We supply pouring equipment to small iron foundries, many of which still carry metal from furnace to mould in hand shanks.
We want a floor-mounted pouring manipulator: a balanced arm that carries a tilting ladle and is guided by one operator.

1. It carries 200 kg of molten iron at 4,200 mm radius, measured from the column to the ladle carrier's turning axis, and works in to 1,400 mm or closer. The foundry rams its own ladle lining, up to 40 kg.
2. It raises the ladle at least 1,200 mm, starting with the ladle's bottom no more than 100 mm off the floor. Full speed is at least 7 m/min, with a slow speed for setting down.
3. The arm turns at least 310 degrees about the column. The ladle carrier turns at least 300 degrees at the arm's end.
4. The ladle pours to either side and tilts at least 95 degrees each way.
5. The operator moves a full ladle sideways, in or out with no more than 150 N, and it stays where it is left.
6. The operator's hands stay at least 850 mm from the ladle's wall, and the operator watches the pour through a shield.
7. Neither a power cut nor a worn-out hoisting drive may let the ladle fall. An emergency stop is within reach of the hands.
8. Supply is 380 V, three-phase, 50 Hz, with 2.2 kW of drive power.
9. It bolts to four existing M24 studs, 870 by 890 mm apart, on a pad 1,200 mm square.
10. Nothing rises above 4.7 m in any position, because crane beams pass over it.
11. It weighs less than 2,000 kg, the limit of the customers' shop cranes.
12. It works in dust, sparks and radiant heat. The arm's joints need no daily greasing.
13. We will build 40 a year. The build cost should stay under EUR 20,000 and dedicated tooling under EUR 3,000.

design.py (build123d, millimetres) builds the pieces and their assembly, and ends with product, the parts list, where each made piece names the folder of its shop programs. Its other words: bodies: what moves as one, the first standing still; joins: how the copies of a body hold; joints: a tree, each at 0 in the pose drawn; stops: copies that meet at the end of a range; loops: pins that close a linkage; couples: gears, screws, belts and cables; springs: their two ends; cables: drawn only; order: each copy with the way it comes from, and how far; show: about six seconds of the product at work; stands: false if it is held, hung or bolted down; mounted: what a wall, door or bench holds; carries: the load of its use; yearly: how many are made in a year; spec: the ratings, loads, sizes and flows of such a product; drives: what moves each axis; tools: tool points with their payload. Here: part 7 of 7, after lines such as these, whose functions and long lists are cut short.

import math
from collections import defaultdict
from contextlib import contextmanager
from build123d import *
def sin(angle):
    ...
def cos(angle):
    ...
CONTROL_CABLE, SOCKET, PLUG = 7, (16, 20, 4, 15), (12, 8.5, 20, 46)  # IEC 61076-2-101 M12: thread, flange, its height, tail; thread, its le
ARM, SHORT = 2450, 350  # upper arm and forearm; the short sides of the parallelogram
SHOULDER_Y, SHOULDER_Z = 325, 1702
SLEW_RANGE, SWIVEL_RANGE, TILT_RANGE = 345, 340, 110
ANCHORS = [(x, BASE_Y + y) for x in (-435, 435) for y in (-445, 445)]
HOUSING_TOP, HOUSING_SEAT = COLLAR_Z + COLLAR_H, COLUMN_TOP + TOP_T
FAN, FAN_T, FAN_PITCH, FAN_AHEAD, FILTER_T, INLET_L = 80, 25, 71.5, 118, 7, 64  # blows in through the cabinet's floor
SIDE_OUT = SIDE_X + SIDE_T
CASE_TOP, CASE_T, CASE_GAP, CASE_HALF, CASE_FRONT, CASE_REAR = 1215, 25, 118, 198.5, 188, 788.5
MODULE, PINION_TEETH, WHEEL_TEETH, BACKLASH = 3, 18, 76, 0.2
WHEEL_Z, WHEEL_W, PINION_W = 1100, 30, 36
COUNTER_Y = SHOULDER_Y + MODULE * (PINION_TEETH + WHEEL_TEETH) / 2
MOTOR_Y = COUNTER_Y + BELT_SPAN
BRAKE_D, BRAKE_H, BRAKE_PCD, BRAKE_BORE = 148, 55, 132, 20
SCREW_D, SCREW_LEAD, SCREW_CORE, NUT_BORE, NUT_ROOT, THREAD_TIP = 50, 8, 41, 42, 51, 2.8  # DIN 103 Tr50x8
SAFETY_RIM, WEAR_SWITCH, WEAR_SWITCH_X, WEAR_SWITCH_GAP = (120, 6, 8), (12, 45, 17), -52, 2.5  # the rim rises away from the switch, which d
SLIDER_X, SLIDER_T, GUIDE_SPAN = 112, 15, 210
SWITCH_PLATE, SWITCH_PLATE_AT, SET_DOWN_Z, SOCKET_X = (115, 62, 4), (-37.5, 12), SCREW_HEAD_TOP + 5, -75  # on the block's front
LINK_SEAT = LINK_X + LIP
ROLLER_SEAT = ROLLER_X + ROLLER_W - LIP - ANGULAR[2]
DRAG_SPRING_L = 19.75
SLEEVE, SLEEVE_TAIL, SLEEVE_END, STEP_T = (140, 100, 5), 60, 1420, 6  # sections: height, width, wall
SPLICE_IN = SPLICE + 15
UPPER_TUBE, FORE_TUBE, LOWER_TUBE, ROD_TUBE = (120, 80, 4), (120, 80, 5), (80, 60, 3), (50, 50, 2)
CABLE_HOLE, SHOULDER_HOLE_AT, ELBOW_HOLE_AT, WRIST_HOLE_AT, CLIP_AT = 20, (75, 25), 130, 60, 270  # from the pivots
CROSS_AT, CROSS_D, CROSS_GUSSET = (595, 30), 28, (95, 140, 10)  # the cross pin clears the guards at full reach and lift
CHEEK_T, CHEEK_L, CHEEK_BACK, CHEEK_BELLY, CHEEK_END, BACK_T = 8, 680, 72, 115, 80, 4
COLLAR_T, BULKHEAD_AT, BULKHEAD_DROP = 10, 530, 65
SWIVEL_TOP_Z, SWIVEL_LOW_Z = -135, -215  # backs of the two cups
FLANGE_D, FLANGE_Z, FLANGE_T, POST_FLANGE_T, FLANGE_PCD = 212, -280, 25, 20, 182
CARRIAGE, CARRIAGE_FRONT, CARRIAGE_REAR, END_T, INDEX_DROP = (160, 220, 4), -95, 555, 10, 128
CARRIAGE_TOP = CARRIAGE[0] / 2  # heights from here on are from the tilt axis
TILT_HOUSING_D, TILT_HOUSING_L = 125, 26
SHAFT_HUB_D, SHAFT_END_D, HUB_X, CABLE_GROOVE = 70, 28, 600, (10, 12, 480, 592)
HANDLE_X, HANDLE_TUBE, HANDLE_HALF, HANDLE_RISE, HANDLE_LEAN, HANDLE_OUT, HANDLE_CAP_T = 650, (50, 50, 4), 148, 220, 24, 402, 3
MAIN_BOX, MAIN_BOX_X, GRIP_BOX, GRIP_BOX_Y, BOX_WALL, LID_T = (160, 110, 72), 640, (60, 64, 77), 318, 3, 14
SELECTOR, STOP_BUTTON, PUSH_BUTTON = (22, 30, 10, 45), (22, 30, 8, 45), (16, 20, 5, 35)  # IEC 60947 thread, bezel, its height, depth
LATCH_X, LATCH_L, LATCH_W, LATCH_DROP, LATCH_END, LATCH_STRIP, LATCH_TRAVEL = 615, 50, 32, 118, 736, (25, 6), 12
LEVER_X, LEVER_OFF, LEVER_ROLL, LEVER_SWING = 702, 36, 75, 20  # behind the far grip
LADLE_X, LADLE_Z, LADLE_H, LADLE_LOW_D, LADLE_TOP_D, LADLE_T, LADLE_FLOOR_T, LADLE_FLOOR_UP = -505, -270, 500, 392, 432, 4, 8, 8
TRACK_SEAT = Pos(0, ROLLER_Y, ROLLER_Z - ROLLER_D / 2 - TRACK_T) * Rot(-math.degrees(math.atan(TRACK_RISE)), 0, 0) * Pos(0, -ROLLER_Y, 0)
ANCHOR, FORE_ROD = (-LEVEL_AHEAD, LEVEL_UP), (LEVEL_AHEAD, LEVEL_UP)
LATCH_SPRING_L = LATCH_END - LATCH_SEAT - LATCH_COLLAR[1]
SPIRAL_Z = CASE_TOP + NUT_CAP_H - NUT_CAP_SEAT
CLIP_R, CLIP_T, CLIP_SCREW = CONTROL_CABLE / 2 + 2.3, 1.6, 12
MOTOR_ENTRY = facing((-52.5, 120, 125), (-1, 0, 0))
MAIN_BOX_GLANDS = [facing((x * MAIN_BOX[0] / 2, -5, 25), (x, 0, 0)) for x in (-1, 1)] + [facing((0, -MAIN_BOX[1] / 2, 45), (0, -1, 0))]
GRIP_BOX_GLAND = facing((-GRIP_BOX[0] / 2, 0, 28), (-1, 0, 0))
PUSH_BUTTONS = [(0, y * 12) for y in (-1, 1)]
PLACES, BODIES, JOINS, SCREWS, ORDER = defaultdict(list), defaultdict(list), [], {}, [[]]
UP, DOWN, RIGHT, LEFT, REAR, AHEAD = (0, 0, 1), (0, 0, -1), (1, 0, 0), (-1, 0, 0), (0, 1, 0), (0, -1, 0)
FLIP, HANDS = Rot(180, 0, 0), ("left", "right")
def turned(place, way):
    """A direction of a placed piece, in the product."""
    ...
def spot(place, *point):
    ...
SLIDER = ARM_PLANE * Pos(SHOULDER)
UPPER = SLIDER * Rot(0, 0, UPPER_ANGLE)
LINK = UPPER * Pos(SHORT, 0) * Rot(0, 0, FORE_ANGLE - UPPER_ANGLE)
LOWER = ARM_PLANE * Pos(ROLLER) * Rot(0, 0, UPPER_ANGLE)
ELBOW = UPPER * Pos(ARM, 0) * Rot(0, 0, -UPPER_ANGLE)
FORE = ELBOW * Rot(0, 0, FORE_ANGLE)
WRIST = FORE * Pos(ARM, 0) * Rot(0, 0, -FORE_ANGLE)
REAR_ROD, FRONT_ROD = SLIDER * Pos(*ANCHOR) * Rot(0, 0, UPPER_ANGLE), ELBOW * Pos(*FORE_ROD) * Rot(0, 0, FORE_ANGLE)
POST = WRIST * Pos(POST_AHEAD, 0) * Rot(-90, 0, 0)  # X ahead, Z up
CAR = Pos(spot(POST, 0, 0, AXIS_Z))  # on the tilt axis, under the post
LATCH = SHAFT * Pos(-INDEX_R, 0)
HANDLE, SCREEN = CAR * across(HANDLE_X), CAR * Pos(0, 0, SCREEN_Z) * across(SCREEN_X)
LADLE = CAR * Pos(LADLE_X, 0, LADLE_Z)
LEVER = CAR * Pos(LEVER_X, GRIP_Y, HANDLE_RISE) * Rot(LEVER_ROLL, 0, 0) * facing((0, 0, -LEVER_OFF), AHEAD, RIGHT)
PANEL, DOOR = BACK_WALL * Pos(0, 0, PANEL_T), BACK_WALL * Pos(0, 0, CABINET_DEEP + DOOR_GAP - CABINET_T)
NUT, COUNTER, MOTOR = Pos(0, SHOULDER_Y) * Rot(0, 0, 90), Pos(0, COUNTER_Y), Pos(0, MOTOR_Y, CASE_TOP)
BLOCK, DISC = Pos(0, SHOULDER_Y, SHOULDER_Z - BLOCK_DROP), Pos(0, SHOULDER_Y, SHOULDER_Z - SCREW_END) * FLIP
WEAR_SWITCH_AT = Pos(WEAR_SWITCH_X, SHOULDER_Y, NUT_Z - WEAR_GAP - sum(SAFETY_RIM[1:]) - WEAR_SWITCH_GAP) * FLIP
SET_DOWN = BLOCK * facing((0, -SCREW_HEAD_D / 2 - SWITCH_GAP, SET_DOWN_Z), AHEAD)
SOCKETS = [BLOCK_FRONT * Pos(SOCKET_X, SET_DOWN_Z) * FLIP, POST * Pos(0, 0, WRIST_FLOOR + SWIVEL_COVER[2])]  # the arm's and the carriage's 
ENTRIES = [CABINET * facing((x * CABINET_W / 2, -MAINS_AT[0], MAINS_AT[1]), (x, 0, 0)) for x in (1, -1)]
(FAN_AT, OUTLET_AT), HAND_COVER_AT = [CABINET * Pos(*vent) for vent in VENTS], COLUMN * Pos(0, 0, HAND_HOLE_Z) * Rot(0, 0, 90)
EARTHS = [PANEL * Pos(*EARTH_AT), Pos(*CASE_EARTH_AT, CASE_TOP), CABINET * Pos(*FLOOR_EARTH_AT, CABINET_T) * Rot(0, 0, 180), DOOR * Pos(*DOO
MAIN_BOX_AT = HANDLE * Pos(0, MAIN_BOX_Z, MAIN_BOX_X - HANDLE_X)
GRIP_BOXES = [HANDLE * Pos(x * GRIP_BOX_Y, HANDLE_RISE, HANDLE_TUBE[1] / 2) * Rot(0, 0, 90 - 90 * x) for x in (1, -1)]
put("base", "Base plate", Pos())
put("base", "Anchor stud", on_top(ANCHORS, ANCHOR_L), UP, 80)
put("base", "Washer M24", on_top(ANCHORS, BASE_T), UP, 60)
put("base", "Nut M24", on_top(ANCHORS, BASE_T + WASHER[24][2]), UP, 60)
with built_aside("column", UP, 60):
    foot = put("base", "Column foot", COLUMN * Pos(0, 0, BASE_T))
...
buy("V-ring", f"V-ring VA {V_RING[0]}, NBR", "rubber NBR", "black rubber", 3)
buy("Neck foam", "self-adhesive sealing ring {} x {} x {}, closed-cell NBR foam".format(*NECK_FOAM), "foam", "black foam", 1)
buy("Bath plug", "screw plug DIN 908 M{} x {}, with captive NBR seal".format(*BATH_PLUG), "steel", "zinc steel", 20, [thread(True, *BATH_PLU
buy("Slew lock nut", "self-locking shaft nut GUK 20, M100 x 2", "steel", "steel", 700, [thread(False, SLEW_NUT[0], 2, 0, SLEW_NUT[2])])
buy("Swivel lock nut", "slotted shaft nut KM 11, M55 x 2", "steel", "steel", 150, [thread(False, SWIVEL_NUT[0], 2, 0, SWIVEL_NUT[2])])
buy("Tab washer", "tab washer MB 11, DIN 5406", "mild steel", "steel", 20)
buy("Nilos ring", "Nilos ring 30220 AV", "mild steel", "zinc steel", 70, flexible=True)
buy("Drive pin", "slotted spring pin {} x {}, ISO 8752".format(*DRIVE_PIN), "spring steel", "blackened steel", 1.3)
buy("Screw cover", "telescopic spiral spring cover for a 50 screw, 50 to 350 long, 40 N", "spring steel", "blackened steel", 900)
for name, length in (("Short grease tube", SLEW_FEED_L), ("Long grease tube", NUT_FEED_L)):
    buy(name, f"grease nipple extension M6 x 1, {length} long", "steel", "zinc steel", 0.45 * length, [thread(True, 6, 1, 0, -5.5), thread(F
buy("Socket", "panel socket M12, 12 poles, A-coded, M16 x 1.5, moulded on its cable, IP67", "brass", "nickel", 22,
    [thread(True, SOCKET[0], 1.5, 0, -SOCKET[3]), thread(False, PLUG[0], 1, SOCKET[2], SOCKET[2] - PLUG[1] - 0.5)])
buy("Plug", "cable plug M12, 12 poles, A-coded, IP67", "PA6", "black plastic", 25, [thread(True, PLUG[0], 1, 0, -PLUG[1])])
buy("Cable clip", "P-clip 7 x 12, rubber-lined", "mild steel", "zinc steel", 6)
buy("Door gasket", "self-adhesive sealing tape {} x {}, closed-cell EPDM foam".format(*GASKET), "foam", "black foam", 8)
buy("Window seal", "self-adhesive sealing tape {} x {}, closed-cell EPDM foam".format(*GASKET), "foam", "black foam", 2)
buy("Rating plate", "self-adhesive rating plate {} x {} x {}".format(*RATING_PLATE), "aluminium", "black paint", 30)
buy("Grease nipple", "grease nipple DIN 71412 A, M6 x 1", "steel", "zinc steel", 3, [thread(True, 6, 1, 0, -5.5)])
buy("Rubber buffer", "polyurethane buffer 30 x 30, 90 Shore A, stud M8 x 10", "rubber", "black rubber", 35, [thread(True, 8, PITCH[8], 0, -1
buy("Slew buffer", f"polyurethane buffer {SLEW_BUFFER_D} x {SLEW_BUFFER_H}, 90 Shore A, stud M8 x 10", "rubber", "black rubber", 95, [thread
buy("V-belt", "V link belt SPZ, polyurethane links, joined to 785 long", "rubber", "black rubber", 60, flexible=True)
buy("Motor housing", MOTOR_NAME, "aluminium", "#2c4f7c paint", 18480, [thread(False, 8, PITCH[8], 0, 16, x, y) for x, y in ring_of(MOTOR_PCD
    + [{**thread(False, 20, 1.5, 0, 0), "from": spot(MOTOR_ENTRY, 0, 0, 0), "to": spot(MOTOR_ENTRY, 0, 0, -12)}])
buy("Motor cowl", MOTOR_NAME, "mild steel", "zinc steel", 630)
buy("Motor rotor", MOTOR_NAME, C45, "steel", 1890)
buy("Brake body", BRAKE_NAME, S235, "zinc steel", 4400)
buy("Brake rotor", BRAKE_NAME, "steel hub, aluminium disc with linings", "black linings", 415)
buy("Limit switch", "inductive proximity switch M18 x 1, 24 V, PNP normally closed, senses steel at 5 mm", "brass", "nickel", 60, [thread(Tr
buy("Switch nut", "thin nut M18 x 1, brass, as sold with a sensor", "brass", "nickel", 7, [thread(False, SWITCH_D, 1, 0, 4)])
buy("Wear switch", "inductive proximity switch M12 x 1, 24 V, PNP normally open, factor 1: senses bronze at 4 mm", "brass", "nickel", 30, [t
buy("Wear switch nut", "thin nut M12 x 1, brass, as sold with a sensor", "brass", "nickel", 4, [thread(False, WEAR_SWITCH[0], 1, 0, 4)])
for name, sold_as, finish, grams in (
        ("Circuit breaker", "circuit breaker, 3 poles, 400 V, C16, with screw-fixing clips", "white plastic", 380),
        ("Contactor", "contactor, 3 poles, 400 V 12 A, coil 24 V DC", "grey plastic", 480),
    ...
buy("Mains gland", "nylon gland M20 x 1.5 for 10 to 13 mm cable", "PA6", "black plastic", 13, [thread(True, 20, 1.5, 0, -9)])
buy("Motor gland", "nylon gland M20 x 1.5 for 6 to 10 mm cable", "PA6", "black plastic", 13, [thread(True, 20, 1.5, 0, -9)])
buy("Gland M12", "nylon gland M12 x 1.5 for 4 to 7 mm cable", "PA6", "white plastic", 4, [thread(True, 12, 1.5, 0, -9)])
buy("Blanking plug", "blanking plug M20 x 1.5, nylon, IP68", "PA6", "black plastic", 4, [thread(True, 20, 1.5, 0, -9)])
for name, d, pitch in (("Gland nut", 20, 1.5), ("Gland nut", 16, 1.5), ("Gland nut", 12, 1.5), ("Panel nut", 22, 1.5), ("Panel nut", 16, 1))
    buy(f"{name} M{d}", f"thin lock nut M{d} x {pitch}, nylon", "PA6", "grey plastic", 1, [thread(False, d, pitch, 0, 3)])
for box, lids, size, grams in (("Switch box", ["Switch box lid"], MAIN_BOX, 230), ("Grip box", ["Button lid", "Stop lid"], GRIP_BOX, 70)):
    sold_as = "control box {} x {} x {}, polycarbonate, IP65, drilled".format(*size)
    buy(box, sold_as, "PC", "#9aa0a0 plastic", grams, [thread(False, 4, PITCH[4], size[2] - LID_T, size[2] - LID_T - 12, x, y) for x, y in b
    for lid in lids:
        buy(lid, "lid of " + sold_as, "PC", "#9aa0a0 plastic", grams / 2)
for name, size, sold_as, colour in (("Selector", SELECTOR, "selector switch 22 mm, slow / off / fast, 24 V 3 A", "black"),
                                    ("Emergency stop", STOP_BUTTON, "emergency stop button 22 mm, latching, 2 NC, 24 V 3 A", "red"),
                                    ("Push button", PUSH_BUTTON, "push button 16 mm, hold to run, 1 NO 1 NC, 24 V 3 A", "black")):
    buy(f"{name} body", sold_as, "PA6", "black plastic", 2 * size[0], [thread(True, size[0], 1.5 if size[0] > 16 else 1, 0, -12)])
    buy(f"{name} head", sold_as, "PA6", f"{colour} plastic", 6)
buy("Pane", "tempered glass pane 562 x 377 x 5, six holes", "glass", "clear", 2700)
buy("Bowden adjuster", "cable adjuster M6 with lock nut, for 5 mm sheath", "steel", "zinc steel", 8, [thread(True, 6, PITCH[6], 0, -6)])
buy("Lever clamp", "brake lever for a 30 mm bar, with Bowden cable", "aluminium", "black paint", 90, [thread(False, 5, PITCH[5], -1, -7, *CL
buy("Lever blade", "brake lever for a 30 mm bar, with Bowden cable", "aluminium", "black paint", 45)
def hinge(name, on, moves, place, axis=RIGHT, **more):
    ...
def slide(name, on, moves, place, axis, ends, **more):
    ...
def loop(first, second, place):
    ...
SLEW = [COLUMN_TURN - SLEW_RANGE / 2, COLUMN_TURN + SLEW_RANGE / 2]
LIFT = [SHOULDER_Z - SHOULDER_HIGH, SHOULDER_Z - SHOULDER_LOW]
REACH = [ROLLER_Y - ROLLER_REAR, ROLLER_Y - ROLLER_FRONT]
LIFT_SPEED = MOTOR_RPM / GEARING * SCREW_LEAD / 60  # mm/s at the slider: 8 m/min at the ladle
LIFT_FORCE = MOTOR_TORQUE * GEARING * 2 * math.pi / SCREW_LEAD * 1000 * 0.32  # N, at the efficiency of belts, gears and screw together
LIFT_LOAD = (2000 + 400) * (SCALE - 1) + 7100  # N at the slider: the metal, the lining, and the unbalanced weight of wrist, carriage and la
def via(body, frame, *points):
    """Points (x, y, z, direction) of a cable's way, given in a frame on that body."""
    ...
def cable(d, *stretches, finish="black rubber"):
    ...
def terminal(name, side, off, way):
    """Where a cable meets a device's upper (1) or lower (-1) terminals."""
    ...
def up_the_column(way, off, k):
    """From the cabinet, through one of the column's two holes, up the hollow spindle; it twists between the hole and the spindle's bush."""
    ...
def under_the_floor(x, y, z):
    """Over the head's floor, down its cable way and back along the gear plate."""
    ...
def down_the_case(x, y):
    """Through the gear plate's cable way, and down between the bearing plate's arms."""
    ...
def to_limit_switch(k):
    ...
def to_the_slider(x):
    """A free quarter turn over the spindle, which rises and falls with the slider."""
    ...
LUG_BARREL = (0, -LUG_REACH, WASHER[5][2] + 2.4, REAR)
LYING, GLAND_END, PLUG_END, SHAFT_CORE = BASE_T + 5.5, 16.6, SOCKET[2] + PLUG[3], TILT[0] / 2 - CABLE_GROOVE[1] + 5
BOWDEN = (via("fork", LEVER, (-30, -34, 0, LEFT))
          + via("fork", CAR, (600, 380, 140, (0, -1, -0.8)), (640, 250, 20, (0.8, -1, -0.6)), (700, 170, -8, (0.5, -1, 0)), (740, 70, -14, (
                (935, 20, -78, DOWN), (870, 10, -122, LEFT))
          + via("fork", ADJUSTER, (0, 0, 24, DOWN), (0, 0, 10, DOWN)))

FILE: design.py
CABLES = [
    cable(11, via("base", Pos(), (398, 431, LYING, AHEAD), (410, 45, LYING + 2, AHEAD), (376, -391, LYING, (-0.2, -1, 0)), (300, -560, LYING, (-1, -0.4, 0)),
                  (235, -470, 105, (0, 1, 1)), (245, -330, 203, (-0.1, 1, 0.5))),
          via("base", ENTRIES[0], (0, 0, 30, DOWN), (0, 0, -15, DOWN)),
          via("base", PANEL, (50, 60, 85, (-0.5, 0.1, -1)), (-25, 68, 18, LEFT)), finish="grey rubber"),
    cable(3, via("base", PANEL, terminal("Terminal block", -1, 42, AHEAD), (-5, 10, 15, RIGHT)), via("base", EARTHS[0], LUG_BARREL), finish="green plastic"),
    cable(3, via("base", PANEL, terminal("Terminal block", 1, 35, (0, 1, 0.6)), (-25, 122, 42, (1, 0.3, 0))), up_the_column(0, (-2, 7), 0), under_the_floor(0, 0, CASE_TOP + 8),
          via("head", EARTHS[1], LUG_BARREL), finish="green plastic"),
    cable(3, via("base", PANEL, terminal("Terminal block", -1, -42, AHEAD), (-124, 12, 55, UP)), via("base", EARTHS[2], LUG_BARREL), finish="green plastic"),
    cable(3, via("base", PANEL, terminal("Terminal block", -1, -28, AHEAD), (-108, 20, 50, UP), (-70, 110, 95, (0, 0.3, 1)), (-85, 45, 145, UP)), via("base", EARTHS[3], LUG_BARREL),
          finish="green plastic"),  # slack enough to set the door aside
    cable(3, via("base", PANEL, terminal("Terminal block", -1, -14, AHEAD), (-84, 16, 48, (0.4, -0.3, 1))), via("base", FAN_AT, (-FAN / 4, FAN / 2, 12, AHEAD))),
    cable(7, via("base", PANEL, terminal("Terminal block", 1, 42, REAR), (-38, 150, 75, (0, 1, 1)), terminal("Breaker", -1, 0, REAR))),
    cable(7, via("base", PANEL, terminal("Breaker", 1, -14, REAR), (-70, 355, 105, (-1, 0, -0.4)), terminal("Contactor", 1, 0, AHEAD))),
    cable(7, via("base", PANEL, terminal("Contactor", -1, 0, AHEAD), (-60, 140, 125, (1, -0.8, 0.3)), (25, 100, 125, RIGHT), terminal("Inverter", -1, -35, REAR))),
    cable(4, via("base", PANEL, terminal("Breaker", 1, 14, REAR), (-5, 342, 125, LEFT), (-34, 300, 100, AHEAD), (-52, 238, 85, AHEAD), (-62, 228, 30, DOWN), terminal("Control supply", 1, 30, (0, -0.4, -1)))),
    cable(4, via("base", PANEL, terminal("Control supply", -1, -28, AHEAD), terminal("Terminal block", 1, -42, AHEAD))),
    cable(6, via("base", PANEL, terminal("Terminal block", 1, -14, (0, 1, 0.6)), (-88, 165, 48, REAR), terminal("Safety relay", -1, 0, REAR))),
    cable(4, via("base", PANEL, terminal("Safety relay", -1, -7, AHEAD), (-97, 226, 65, LEFT), terminal("Contactor", -1, 14, REAR))),
    cable(4, via("base", PANEL, terminal("Safety relay", -1, 7, AHEAD), (-66, 228, 58, RIGHT), terminal("Brake relay", -1, -6, REAR))),
    cable(4, via("base", PANEL, terminal("Safety relay", 1, 0, REAR), (-55, 350, 62, RIGHT), (30, 362, 70, RIGHT), (62, 340, 112, (0.3, -1, 0.3)), terminal("Inverter", 1, -28, AHEAD))),
    cable(5, via("base", PANEL, terminal("Terminal block", -1, 28, AHEAD), (-48, 20, 48, UP), (-20, 45, 80, (1, 0.3, 0.5)), (50, 75, 110, (1, 0.7, 0)), terminal("Inverter", -1, 7, REAR))),
    cable(5, via("base", PANEL, terminal("Inverter", -1, 35, AHEAD), (130, 112, 75, DOWN), terminal("Braking resistor", 1, 21, (0, -0.6, -1)))),
    cable(9, via("base", PANEL, terminal("Inverter", -1, -14, AHEAD), (45, 92, 85, (-1, 0, -0.8))), up_the_column(0, (5, 0), 1), under_the_floor(-11, 0, CASE_TOP + 30),
          via("head", Pos(), (-100, COUNTER_Y, CASE_TOP + 30, REAR), (-116, MOTOR_Y - 60, CASE_TOP + 40, REAR), (-128, MOTOR_Y + 60, CASE_TOP + 100, (0, 1, 0.7))),
          via("head", MOTOR * MOTOR_ENTRY, (0, 0, 26, DOWN), (0, 0, -20, DOWN))),
    cable(6, via("base", PANEL, terminal("Brake relay", -1, 6, AHEAD), (-25, 140, 50, (0.4, -1, 0))), up_the_column(0, (-6, 0), 2), under_the_floor(11, 0, CASE_TOP + 40),
          via("head", COUNTER, (-BRAKE_D / 2 * cos(45), -BRAKE_D / 2 * sin(45), CASE_TOP + 40, (0.5, 1, 0)))),
    *[cable(5, via("base", PANEL, terminal("Terminal block", 1, 14 * k, (0, 1, 0.6)), (-50 + 10 * k, 125, 50, (1, 0.6, 0))), up_the_column(1, (-5, 5 - 10 * k), 3 + k),
            under_the_floor(0, 11 - 22 * k, CASE_TOP + 42 - 20 * k), to_limit_switch(k)) for k in (0, 1)],
    cable(5, via("base", PANEL, terminal("Terminal block", 1, 7, (0, 1, 0.6)), (-45, 105, 62, (1, 0.2, 0))), up_the_column(0, (-2, -7), 7), under_the_floor(9, -9, CASE_TOP + 12),
          down_the_case(0, -4), via("head", WEAR_SWITCH_AT, (-50, 0, WEAR_SWITCH[1] + 55, RIGHT), (0, 0, WEAR_SWITCH[1] + 14, DOWN), (0, 0, WEAR_SWITCH[1] + 8, DOWN))),
    cable(5, via("base", PANEL, terminal("Terminal block", 1, -28, (0, 1, 0.6)), (-60, 145, 60, (1, 0.4, 0))), up_the_column(1, (2, 7), 6), to_the_slider(14),
          via("slider", SET_DOWN, (0, 0, 68, DOWN), (0, 0, 62, DOWN))),
    cable(CONTROL_CABLE, via("base", PANEL, terminal("Terminal block", 1, 28, (0, 1, 0.6)), (-25, 135, 52, (1, 1, 0))), up_the_column(1, (5, -2), 5), to_the_slider(SOCKET_X / 2),
          via("slider", SOCKETS[0], (0, 0, -SOCKET[3] - 10, UP), (0, 0, 5 - SOCKET[3], UP))),
    # The arm's cable lies in an open turn round the shoulder's boss and round the elbow's, and in a loop at the wrist: these give the slack for the whole range.
    cable(CONTROL_CABLE, via("slider", SOCKETS[0], (0, 0, PLUG_END - 10, UP), (0, 0, PLUG_END + 4, UP)), via("slider", SLIDER, (-80, -75, -SOCKET_X, (-0.4, 1, 0))),
          via("upper arm", UPPER, (-35, 68, 80, (1, 0.6, 0)), (30, 66, 85, (1, -0.5, 0)), (*SHOULDER_HOLE_AT, SLEEVE[1] / 2 + 6, DOWN), (*SHOULDER_HOLE_AT, SLEEVE[1] / 2 - 8, DOWN),
              (SHOULDER_HOLE_AT[0] + 70, 0, 10, (1, -0.3, 0)), (SHORT, -45, 0, RIGHT), (CROSS_AT[0], -30, 0, RIGHT), (SLEEVE_END - SPLICE_IN, 0, 0, RIGHT),
              (ARM - ELBOW_HOLE_AT - 60, 15, 0, RIGHT), (ARM - ELBOW_HOLE_AT, UPPER_TUBE[0] / 2 - 6, 0, REAR), (ARM - ELBOW_HOLE_AT, UPPER_TUBE[0] / 2 + 4, 0, REAR),
              (ARM - 80, 92, 0, (1, -0.1, 0)), (ARM + 20, 64, 0, (1, -0.5, 0))),
          via("forearm", FORE, (0, CHEEK_BACK - 8, 0, RIGHT), (CLIP_AT - 10, CHEEK_BACK - CLIP_R, 0, RIGHT), (CLIP_AT + 10, CHEEK_BACK - CLIP_R, 0, RIGHT), (SHORT, CHEEK_BACK - 10, 0, RIGHT),
              (BULKHEAD_AT, 25, 0, RIGHT), (ARM - WRIST_HOLE_AT - 70, 10, 0, RIGHT), (ARM - WRIST_HOLE_AT, FORE_TUBE[0] / 2 - 6, 0, REAR), (ARM - WRIST_HOLE_AT, FORE_TUBE[0] / 2 + 4, 0, REAR)),
          via("wrist", WRIST, (100, 92, 0, RIGHT), (135, 60, 0, AHEAD), (105, 22, 0, (-1, -0.5, 0))),
          via("wrist", SOCKETS[1], (0, 0, PLUG_END + 2, DOWN), (0, 0, PLUG_END - 10, DOWN))),
    cable(CONTROL_CABLE, via("wrist", SOCKETS[1], (0, 0, 5 - SOCKET[3], DOWN), (0, 0, -SOCKET[3] - 15, DOWN)),
          via("carriage", POST, (0, 0, FLANGE_Z - 30, DOWN)),
          via("carriage", CAR, (0, 0, CARRIAGE_TOP + 4, DOWN), (0, 0, CARRIAGE_TOP - 8, DOWN), (50, 0, 48, RIGHT), (260, 0, 50, RIGHT)),
          via("fork", CAR, (CABLE_GROOVE[2] - 20, 0, 42, (1, 0, -0.3)), (CARRIAGE_REAR - TILT_HOUSING_L - 8, 0, SHAFT_CORE, RIGHT), (CARRIAGE_REAR + 6, 0, SHAFT_CORE, RIGHT), (HUB_X + 10, 0, 62, (1, 0, 0.8))),
          via("fork", MAIN_BOX_AT * MAIN_BOX_GLANDS[2], (0, 0, GLAND_END + 6, DOWN), (0, 0, -14, DOWN)),
          via("fork", MAIN_BOX_AT, (0, -SELECTOR[0] / 2 + 1, MAIN_BOX[2] - 30, REAR))),
    *[cable(7, via("fork", MAIN_BOX_AT, (x * (SELECTOR[0] / 2 - 1), 0, MAIN_BOX[2] - 38, (x, 0, 0))),
            via("fork", MAIN_BOX_AT * MAIN_BOX_GLANDS[x > 0], (0, 0, -14, UP), (0, 0, GLAND_END + 4, UP)),
            via("fork", HANDLE, (x * 185, HANDLE_RISE - 38, 45, (x, 0, 0))),
            via("fork", box * GRIP_BOX_GLAND, (0, 0, GLAND_END + 4, DOWN), (0, 0, -10, DOWN)), via("fork", box, end))
      for x, box, end in zip((1, -1), GRIP_BOXES, ((0, PUSH_BUTTONS[1][1] - 3, GRIP_BOX[2] - PUSH_BUTTON[3], (0.7, 0.5, 1)), (-4, 0, GRIP_BOX[2] - 42, (1, 0, 0.6))))],
    *[cable(2, via("fork", GRIP_BOXES[0], *[(0, y - math.copysign(PUSH_BUTTON[0] / 2 - 1, y), GRIP_BOX[2] - PUSH_BUTTON[3] + up, REAR) for _, y in PUSH_BUTTONS]))
      for up in (8, 14)],  # each button's opener bars the other
    cable(5, BOWDEN),
    cable(1.6, via("lever", LEVER, (-6, -34, 0, LEFT)), BOWDEN, via("latch", LATCH, (0, 0, LATCH_END - LATCH_TRAVEL, DOWN)), finish="steel"),  # its inner wire
]
product = {
    "name": "Foundry pouring manipulator",
    "yearly": 40,

    "pieces": PIECES,
    "bodies": dict(BODIES),
    "joins": JOINS,
    "joints": [
        hinge("slew", "base", "head", Pos(0, 0, HOUSING_TOP), UP, range=SLEW),
        slide("lift", "head", "slider", SLIDER, DOWN, LIFT),
        slide("reach", "head", "roller shaft", LOWER, turned(TRACK_SEAT, AHEAD), REACH, after={"lift": 0}, holds_by=["Drag plug-1", "Track roller-1"]),  # the weights and the tracks' rise balance it; the drag holds the rest
        hinge("shoulder", "slider", "upper arm", UPPER),
        hinge("elbow", "upper arm", "forearm", FORE),
        hinge("lower link", "roller shaft", "lower link", LOWER),
        hinge("elbow plates", "forearm", "elbow plates", ELBOW),
        hinge("rear rod", "slider", "rear rod", REAR_ROD),
        hinge("front rod", "elbow plates", "front rod", FRONT_ROD),
        hinge("wrist", "forearm", "wrist", WRIST),
        # Swivel and tilt have their whole range only away from the column and off the floor: "after" brings them there.
        hinge("swivel", "wrist", "carriage", POST * Pos(0, 0, SWIVEL_LOW_Z), UP, range=[-SWIVEL_RANGE / 2, SWIVEL_RANGE / 2], after={"reach": 200}),
        hinge("tilt", "carriage", "fork", CAR, range=[-TILT_RANGE, TILT_RANGE], after={"lift": 60, "reach": 100, "lever": LEVER_SWING}, holds_by=["Latch pin-1", "Index plate-1"]),  # between the index holes the operator holds it
        hinge("lever", "fork", "lever", LEVER, turned(LEVER, UP), range=[0, LEVER_SWING], holds_by="hand"),
        slide("latch", "fork", "latch", LATCH * Pos(0, 0, LATCH_X), RIGHT, [0, LATCH_TRAVEL]),
        hinge("nut", "head", "nut", NUT * Pos(0, 0, WHEEL_Z), UP),
        hinge("countershaft", "head", "countershaft", COUNTER * Pos(0, 0, WHEEL_Z), UP),
        hinge("motor", "head", "motor", MOTOR, UP),
        *[joint for hand, z in zip(HANDS, (1, -1)) for joint in (
            hinge(f"{hand} short link", "upper arm", f"{hand} short link", LINK * Pos(0, 0, z * LINK_SEAT)),
            hinge(f"{hand} roller", "roller shaft", f"{hand} roller", LOWER * Pos(0, 0, z * ROLLER_SEAT)),
            hinge(f"{hand} lower guide", "upper arm", f"{hand} lower guide", SLIDER * Pos(0, 0, z * SIDE_OUT)),
            hinge(f"{hand} upper guide", "slider", f"{hand} upper guide", SLIDER * Pos(0, GUIDE_SPAN, z * SIDE_OUT)))],
    ],
    "loops": [
        loop("lower link", "forearm", FORE * Pos(SHORT, 0)),
        *[loop(f"{hand} short link", "roller shaft", LOWER * Pos(0, 0, z * LINK_SEAT)) for hand, z in zip(HANDS, (1, -1))],
        loop("rear rod", "elbow plates", ELBOW * Pos(*ANCHOR)),
        loop("front rod", "wrist", WRIST * Pos(*FORE_ROD)),
    ],
    "couples": [
        {"follows": "nut", "drive": "lift", "ratio": 360 / SCREW_LEAD, "between": ["Lift nut-1", "Lift screw-1"]},
        {"follows": "countershaft", "drive": "nut", "ratio": -WHEEL_TEETH / PINION_TEETH, "between": ["Countershaft-1", "Gear wheel-1"]},
        {"follows": "motor", "drive": "countershaft", "between": ["Motor pulley-1", "Large pulley-1"], "belt": "V-belt-1"},  # two belts share the load
        *[{"follows": f"{hand} roller", "drive": "reach", "between": [f"Track roller-{k + 1}", f"{hand.title()} track-1"], "friction": True} for k, hand in enumerate(HANDS)],
        {"follows": "latch", "drive": "lever", "ratio": LATCH_TRAVEL / LEVER_SWING, "cable": True},
    ],
    "stops": [
        *[{"joint": "slew", "at": end, "between": ["Slew lug-1", "Slew stop-1"]} for end in SLEW],
        # The limit switches end the lift first; these two are the hard stops behind them.
        {"joint": "lift", "at": LIFT[0], "between": ["Guide bearing outer ring-2", "Guide bar-2"]},
        {"joint": "lift", "at": LIFT[1], "between": ["Slider block-1", "Head floor-1"]},
        {"joint": "reach", "at": REACH[0], "between": ["Track roller-1", *rear_buffer]},
        {"joint": "reach", "at": REACH[1], "between": ["Track roller-1", *front_buffer]},
        *[{"joint": "swivel", "at": way * SWIVEL_RANGE / 2, "between": ["Stop dowel-1", "Swivel housing-1"]} for way in (-1, 1)],
        *[{"joint": "tilt", "at": way * TILT_RANGE, "between": ["Latch guide-1", stop]} for way, stop in zip((-1, 1), tilt_stops)],
        {"joint": "latch", "at": 0, "between": ["Latch pin-1", "Latch guide-1"]},
        {"joint": "latch", "at": LATCH_TRAVEL, "between": ["Latch pin-1", "Latch bracket-1"]},
    ],
    "springs": [{"copy": "Latch spring-1", "from": ["latch", spot(LATCH, 0, 0, LATCH_END - LATCH_SPRING_L)], "to": ["fork", spot(LATCH, 0, 0, LATCH_END)]},
                {"copy": "Screw cover-1", "from": ["head", [0, SHOULDER_Y, SPIRAL_Z]], "to": ["slider", spot(BLOCK, 0, 0, 0)]},
                *[{"copy": f"Drag spring-{k + 1}", "from": [f"{hand} short link", spot(seat, 0, 0, 0)], "to": [f"{hand} short link", spot(seat, 0, 0, DRAG_SPRING_L)]}
                  for k, (hand, seat) in enumerate(zip(HANDS, PLACES["Drag spring"]))]],
    "drives": [{"joint": "lift", "by": ["Motor housing-1", "Motor rotor-1"], "rated": round(LIFT_FORCE, -2), "peak": round(1.5 * LIFT_FORCE, -2), "speed": round(LIFT_SPEED, 1), "brake": True}],
    # The payload is the metal. The foundry rams a 40 kg refractory lining into the bare shell; the lift is sized for it, but it is not drawn
    "tools": [{"on": "Ladle shell-1", "at": spot(LADLE, 0, 0, LADLE_H * 0.42), "payload_kg": 200}],
    "carries": [{"on": ["Ladle floor-1"], "newtons": 2000}],
    "cables": CABLES,
    # Weldments are bored and painted before bought parts go in, cables are drawn in before the covers go on, and the arm hangs from a crane until its weights are on
    "order": ORDER[0],
    "show": [
        {"move": {"lift": 110, "reach": 120}, "seconds": 1.2},
        {"move": {"slew": 55, "reach": 300, "swivel": -70, "lift": 60}, "seconds": 1.5},
        {"move": {"lever": LEVER_SWING}, "seconds": 0.2},
        {"move": {"tilt": 100}, "seconds": 1.2},
        {"move": {"tilt": 0}, "seconds": 0.8},
        {"move": {"lever": 0}, "seconds": 0.2},
        {"move": {"slew": 0, "reach": 0, "swivel": 0, "lift": 0}, "seconds": 1.5},
    ],
    "stands": False,
    "mounted": ["Base plate-1"] + [f"Anchor stud-{k + 1}" for k in range(len(ANCHORS))],
    "spec": {"grams": 1440000,
             "volts": 380, "watts": 2200,
             "work": [{"drive": "lift", "by": "motor", "out": "lift", "travel": LIFT[1] - LIFT[0], "newtons": LIFT_LOAD, "rated": round(LIFT_FORCE, -2)}]},
}
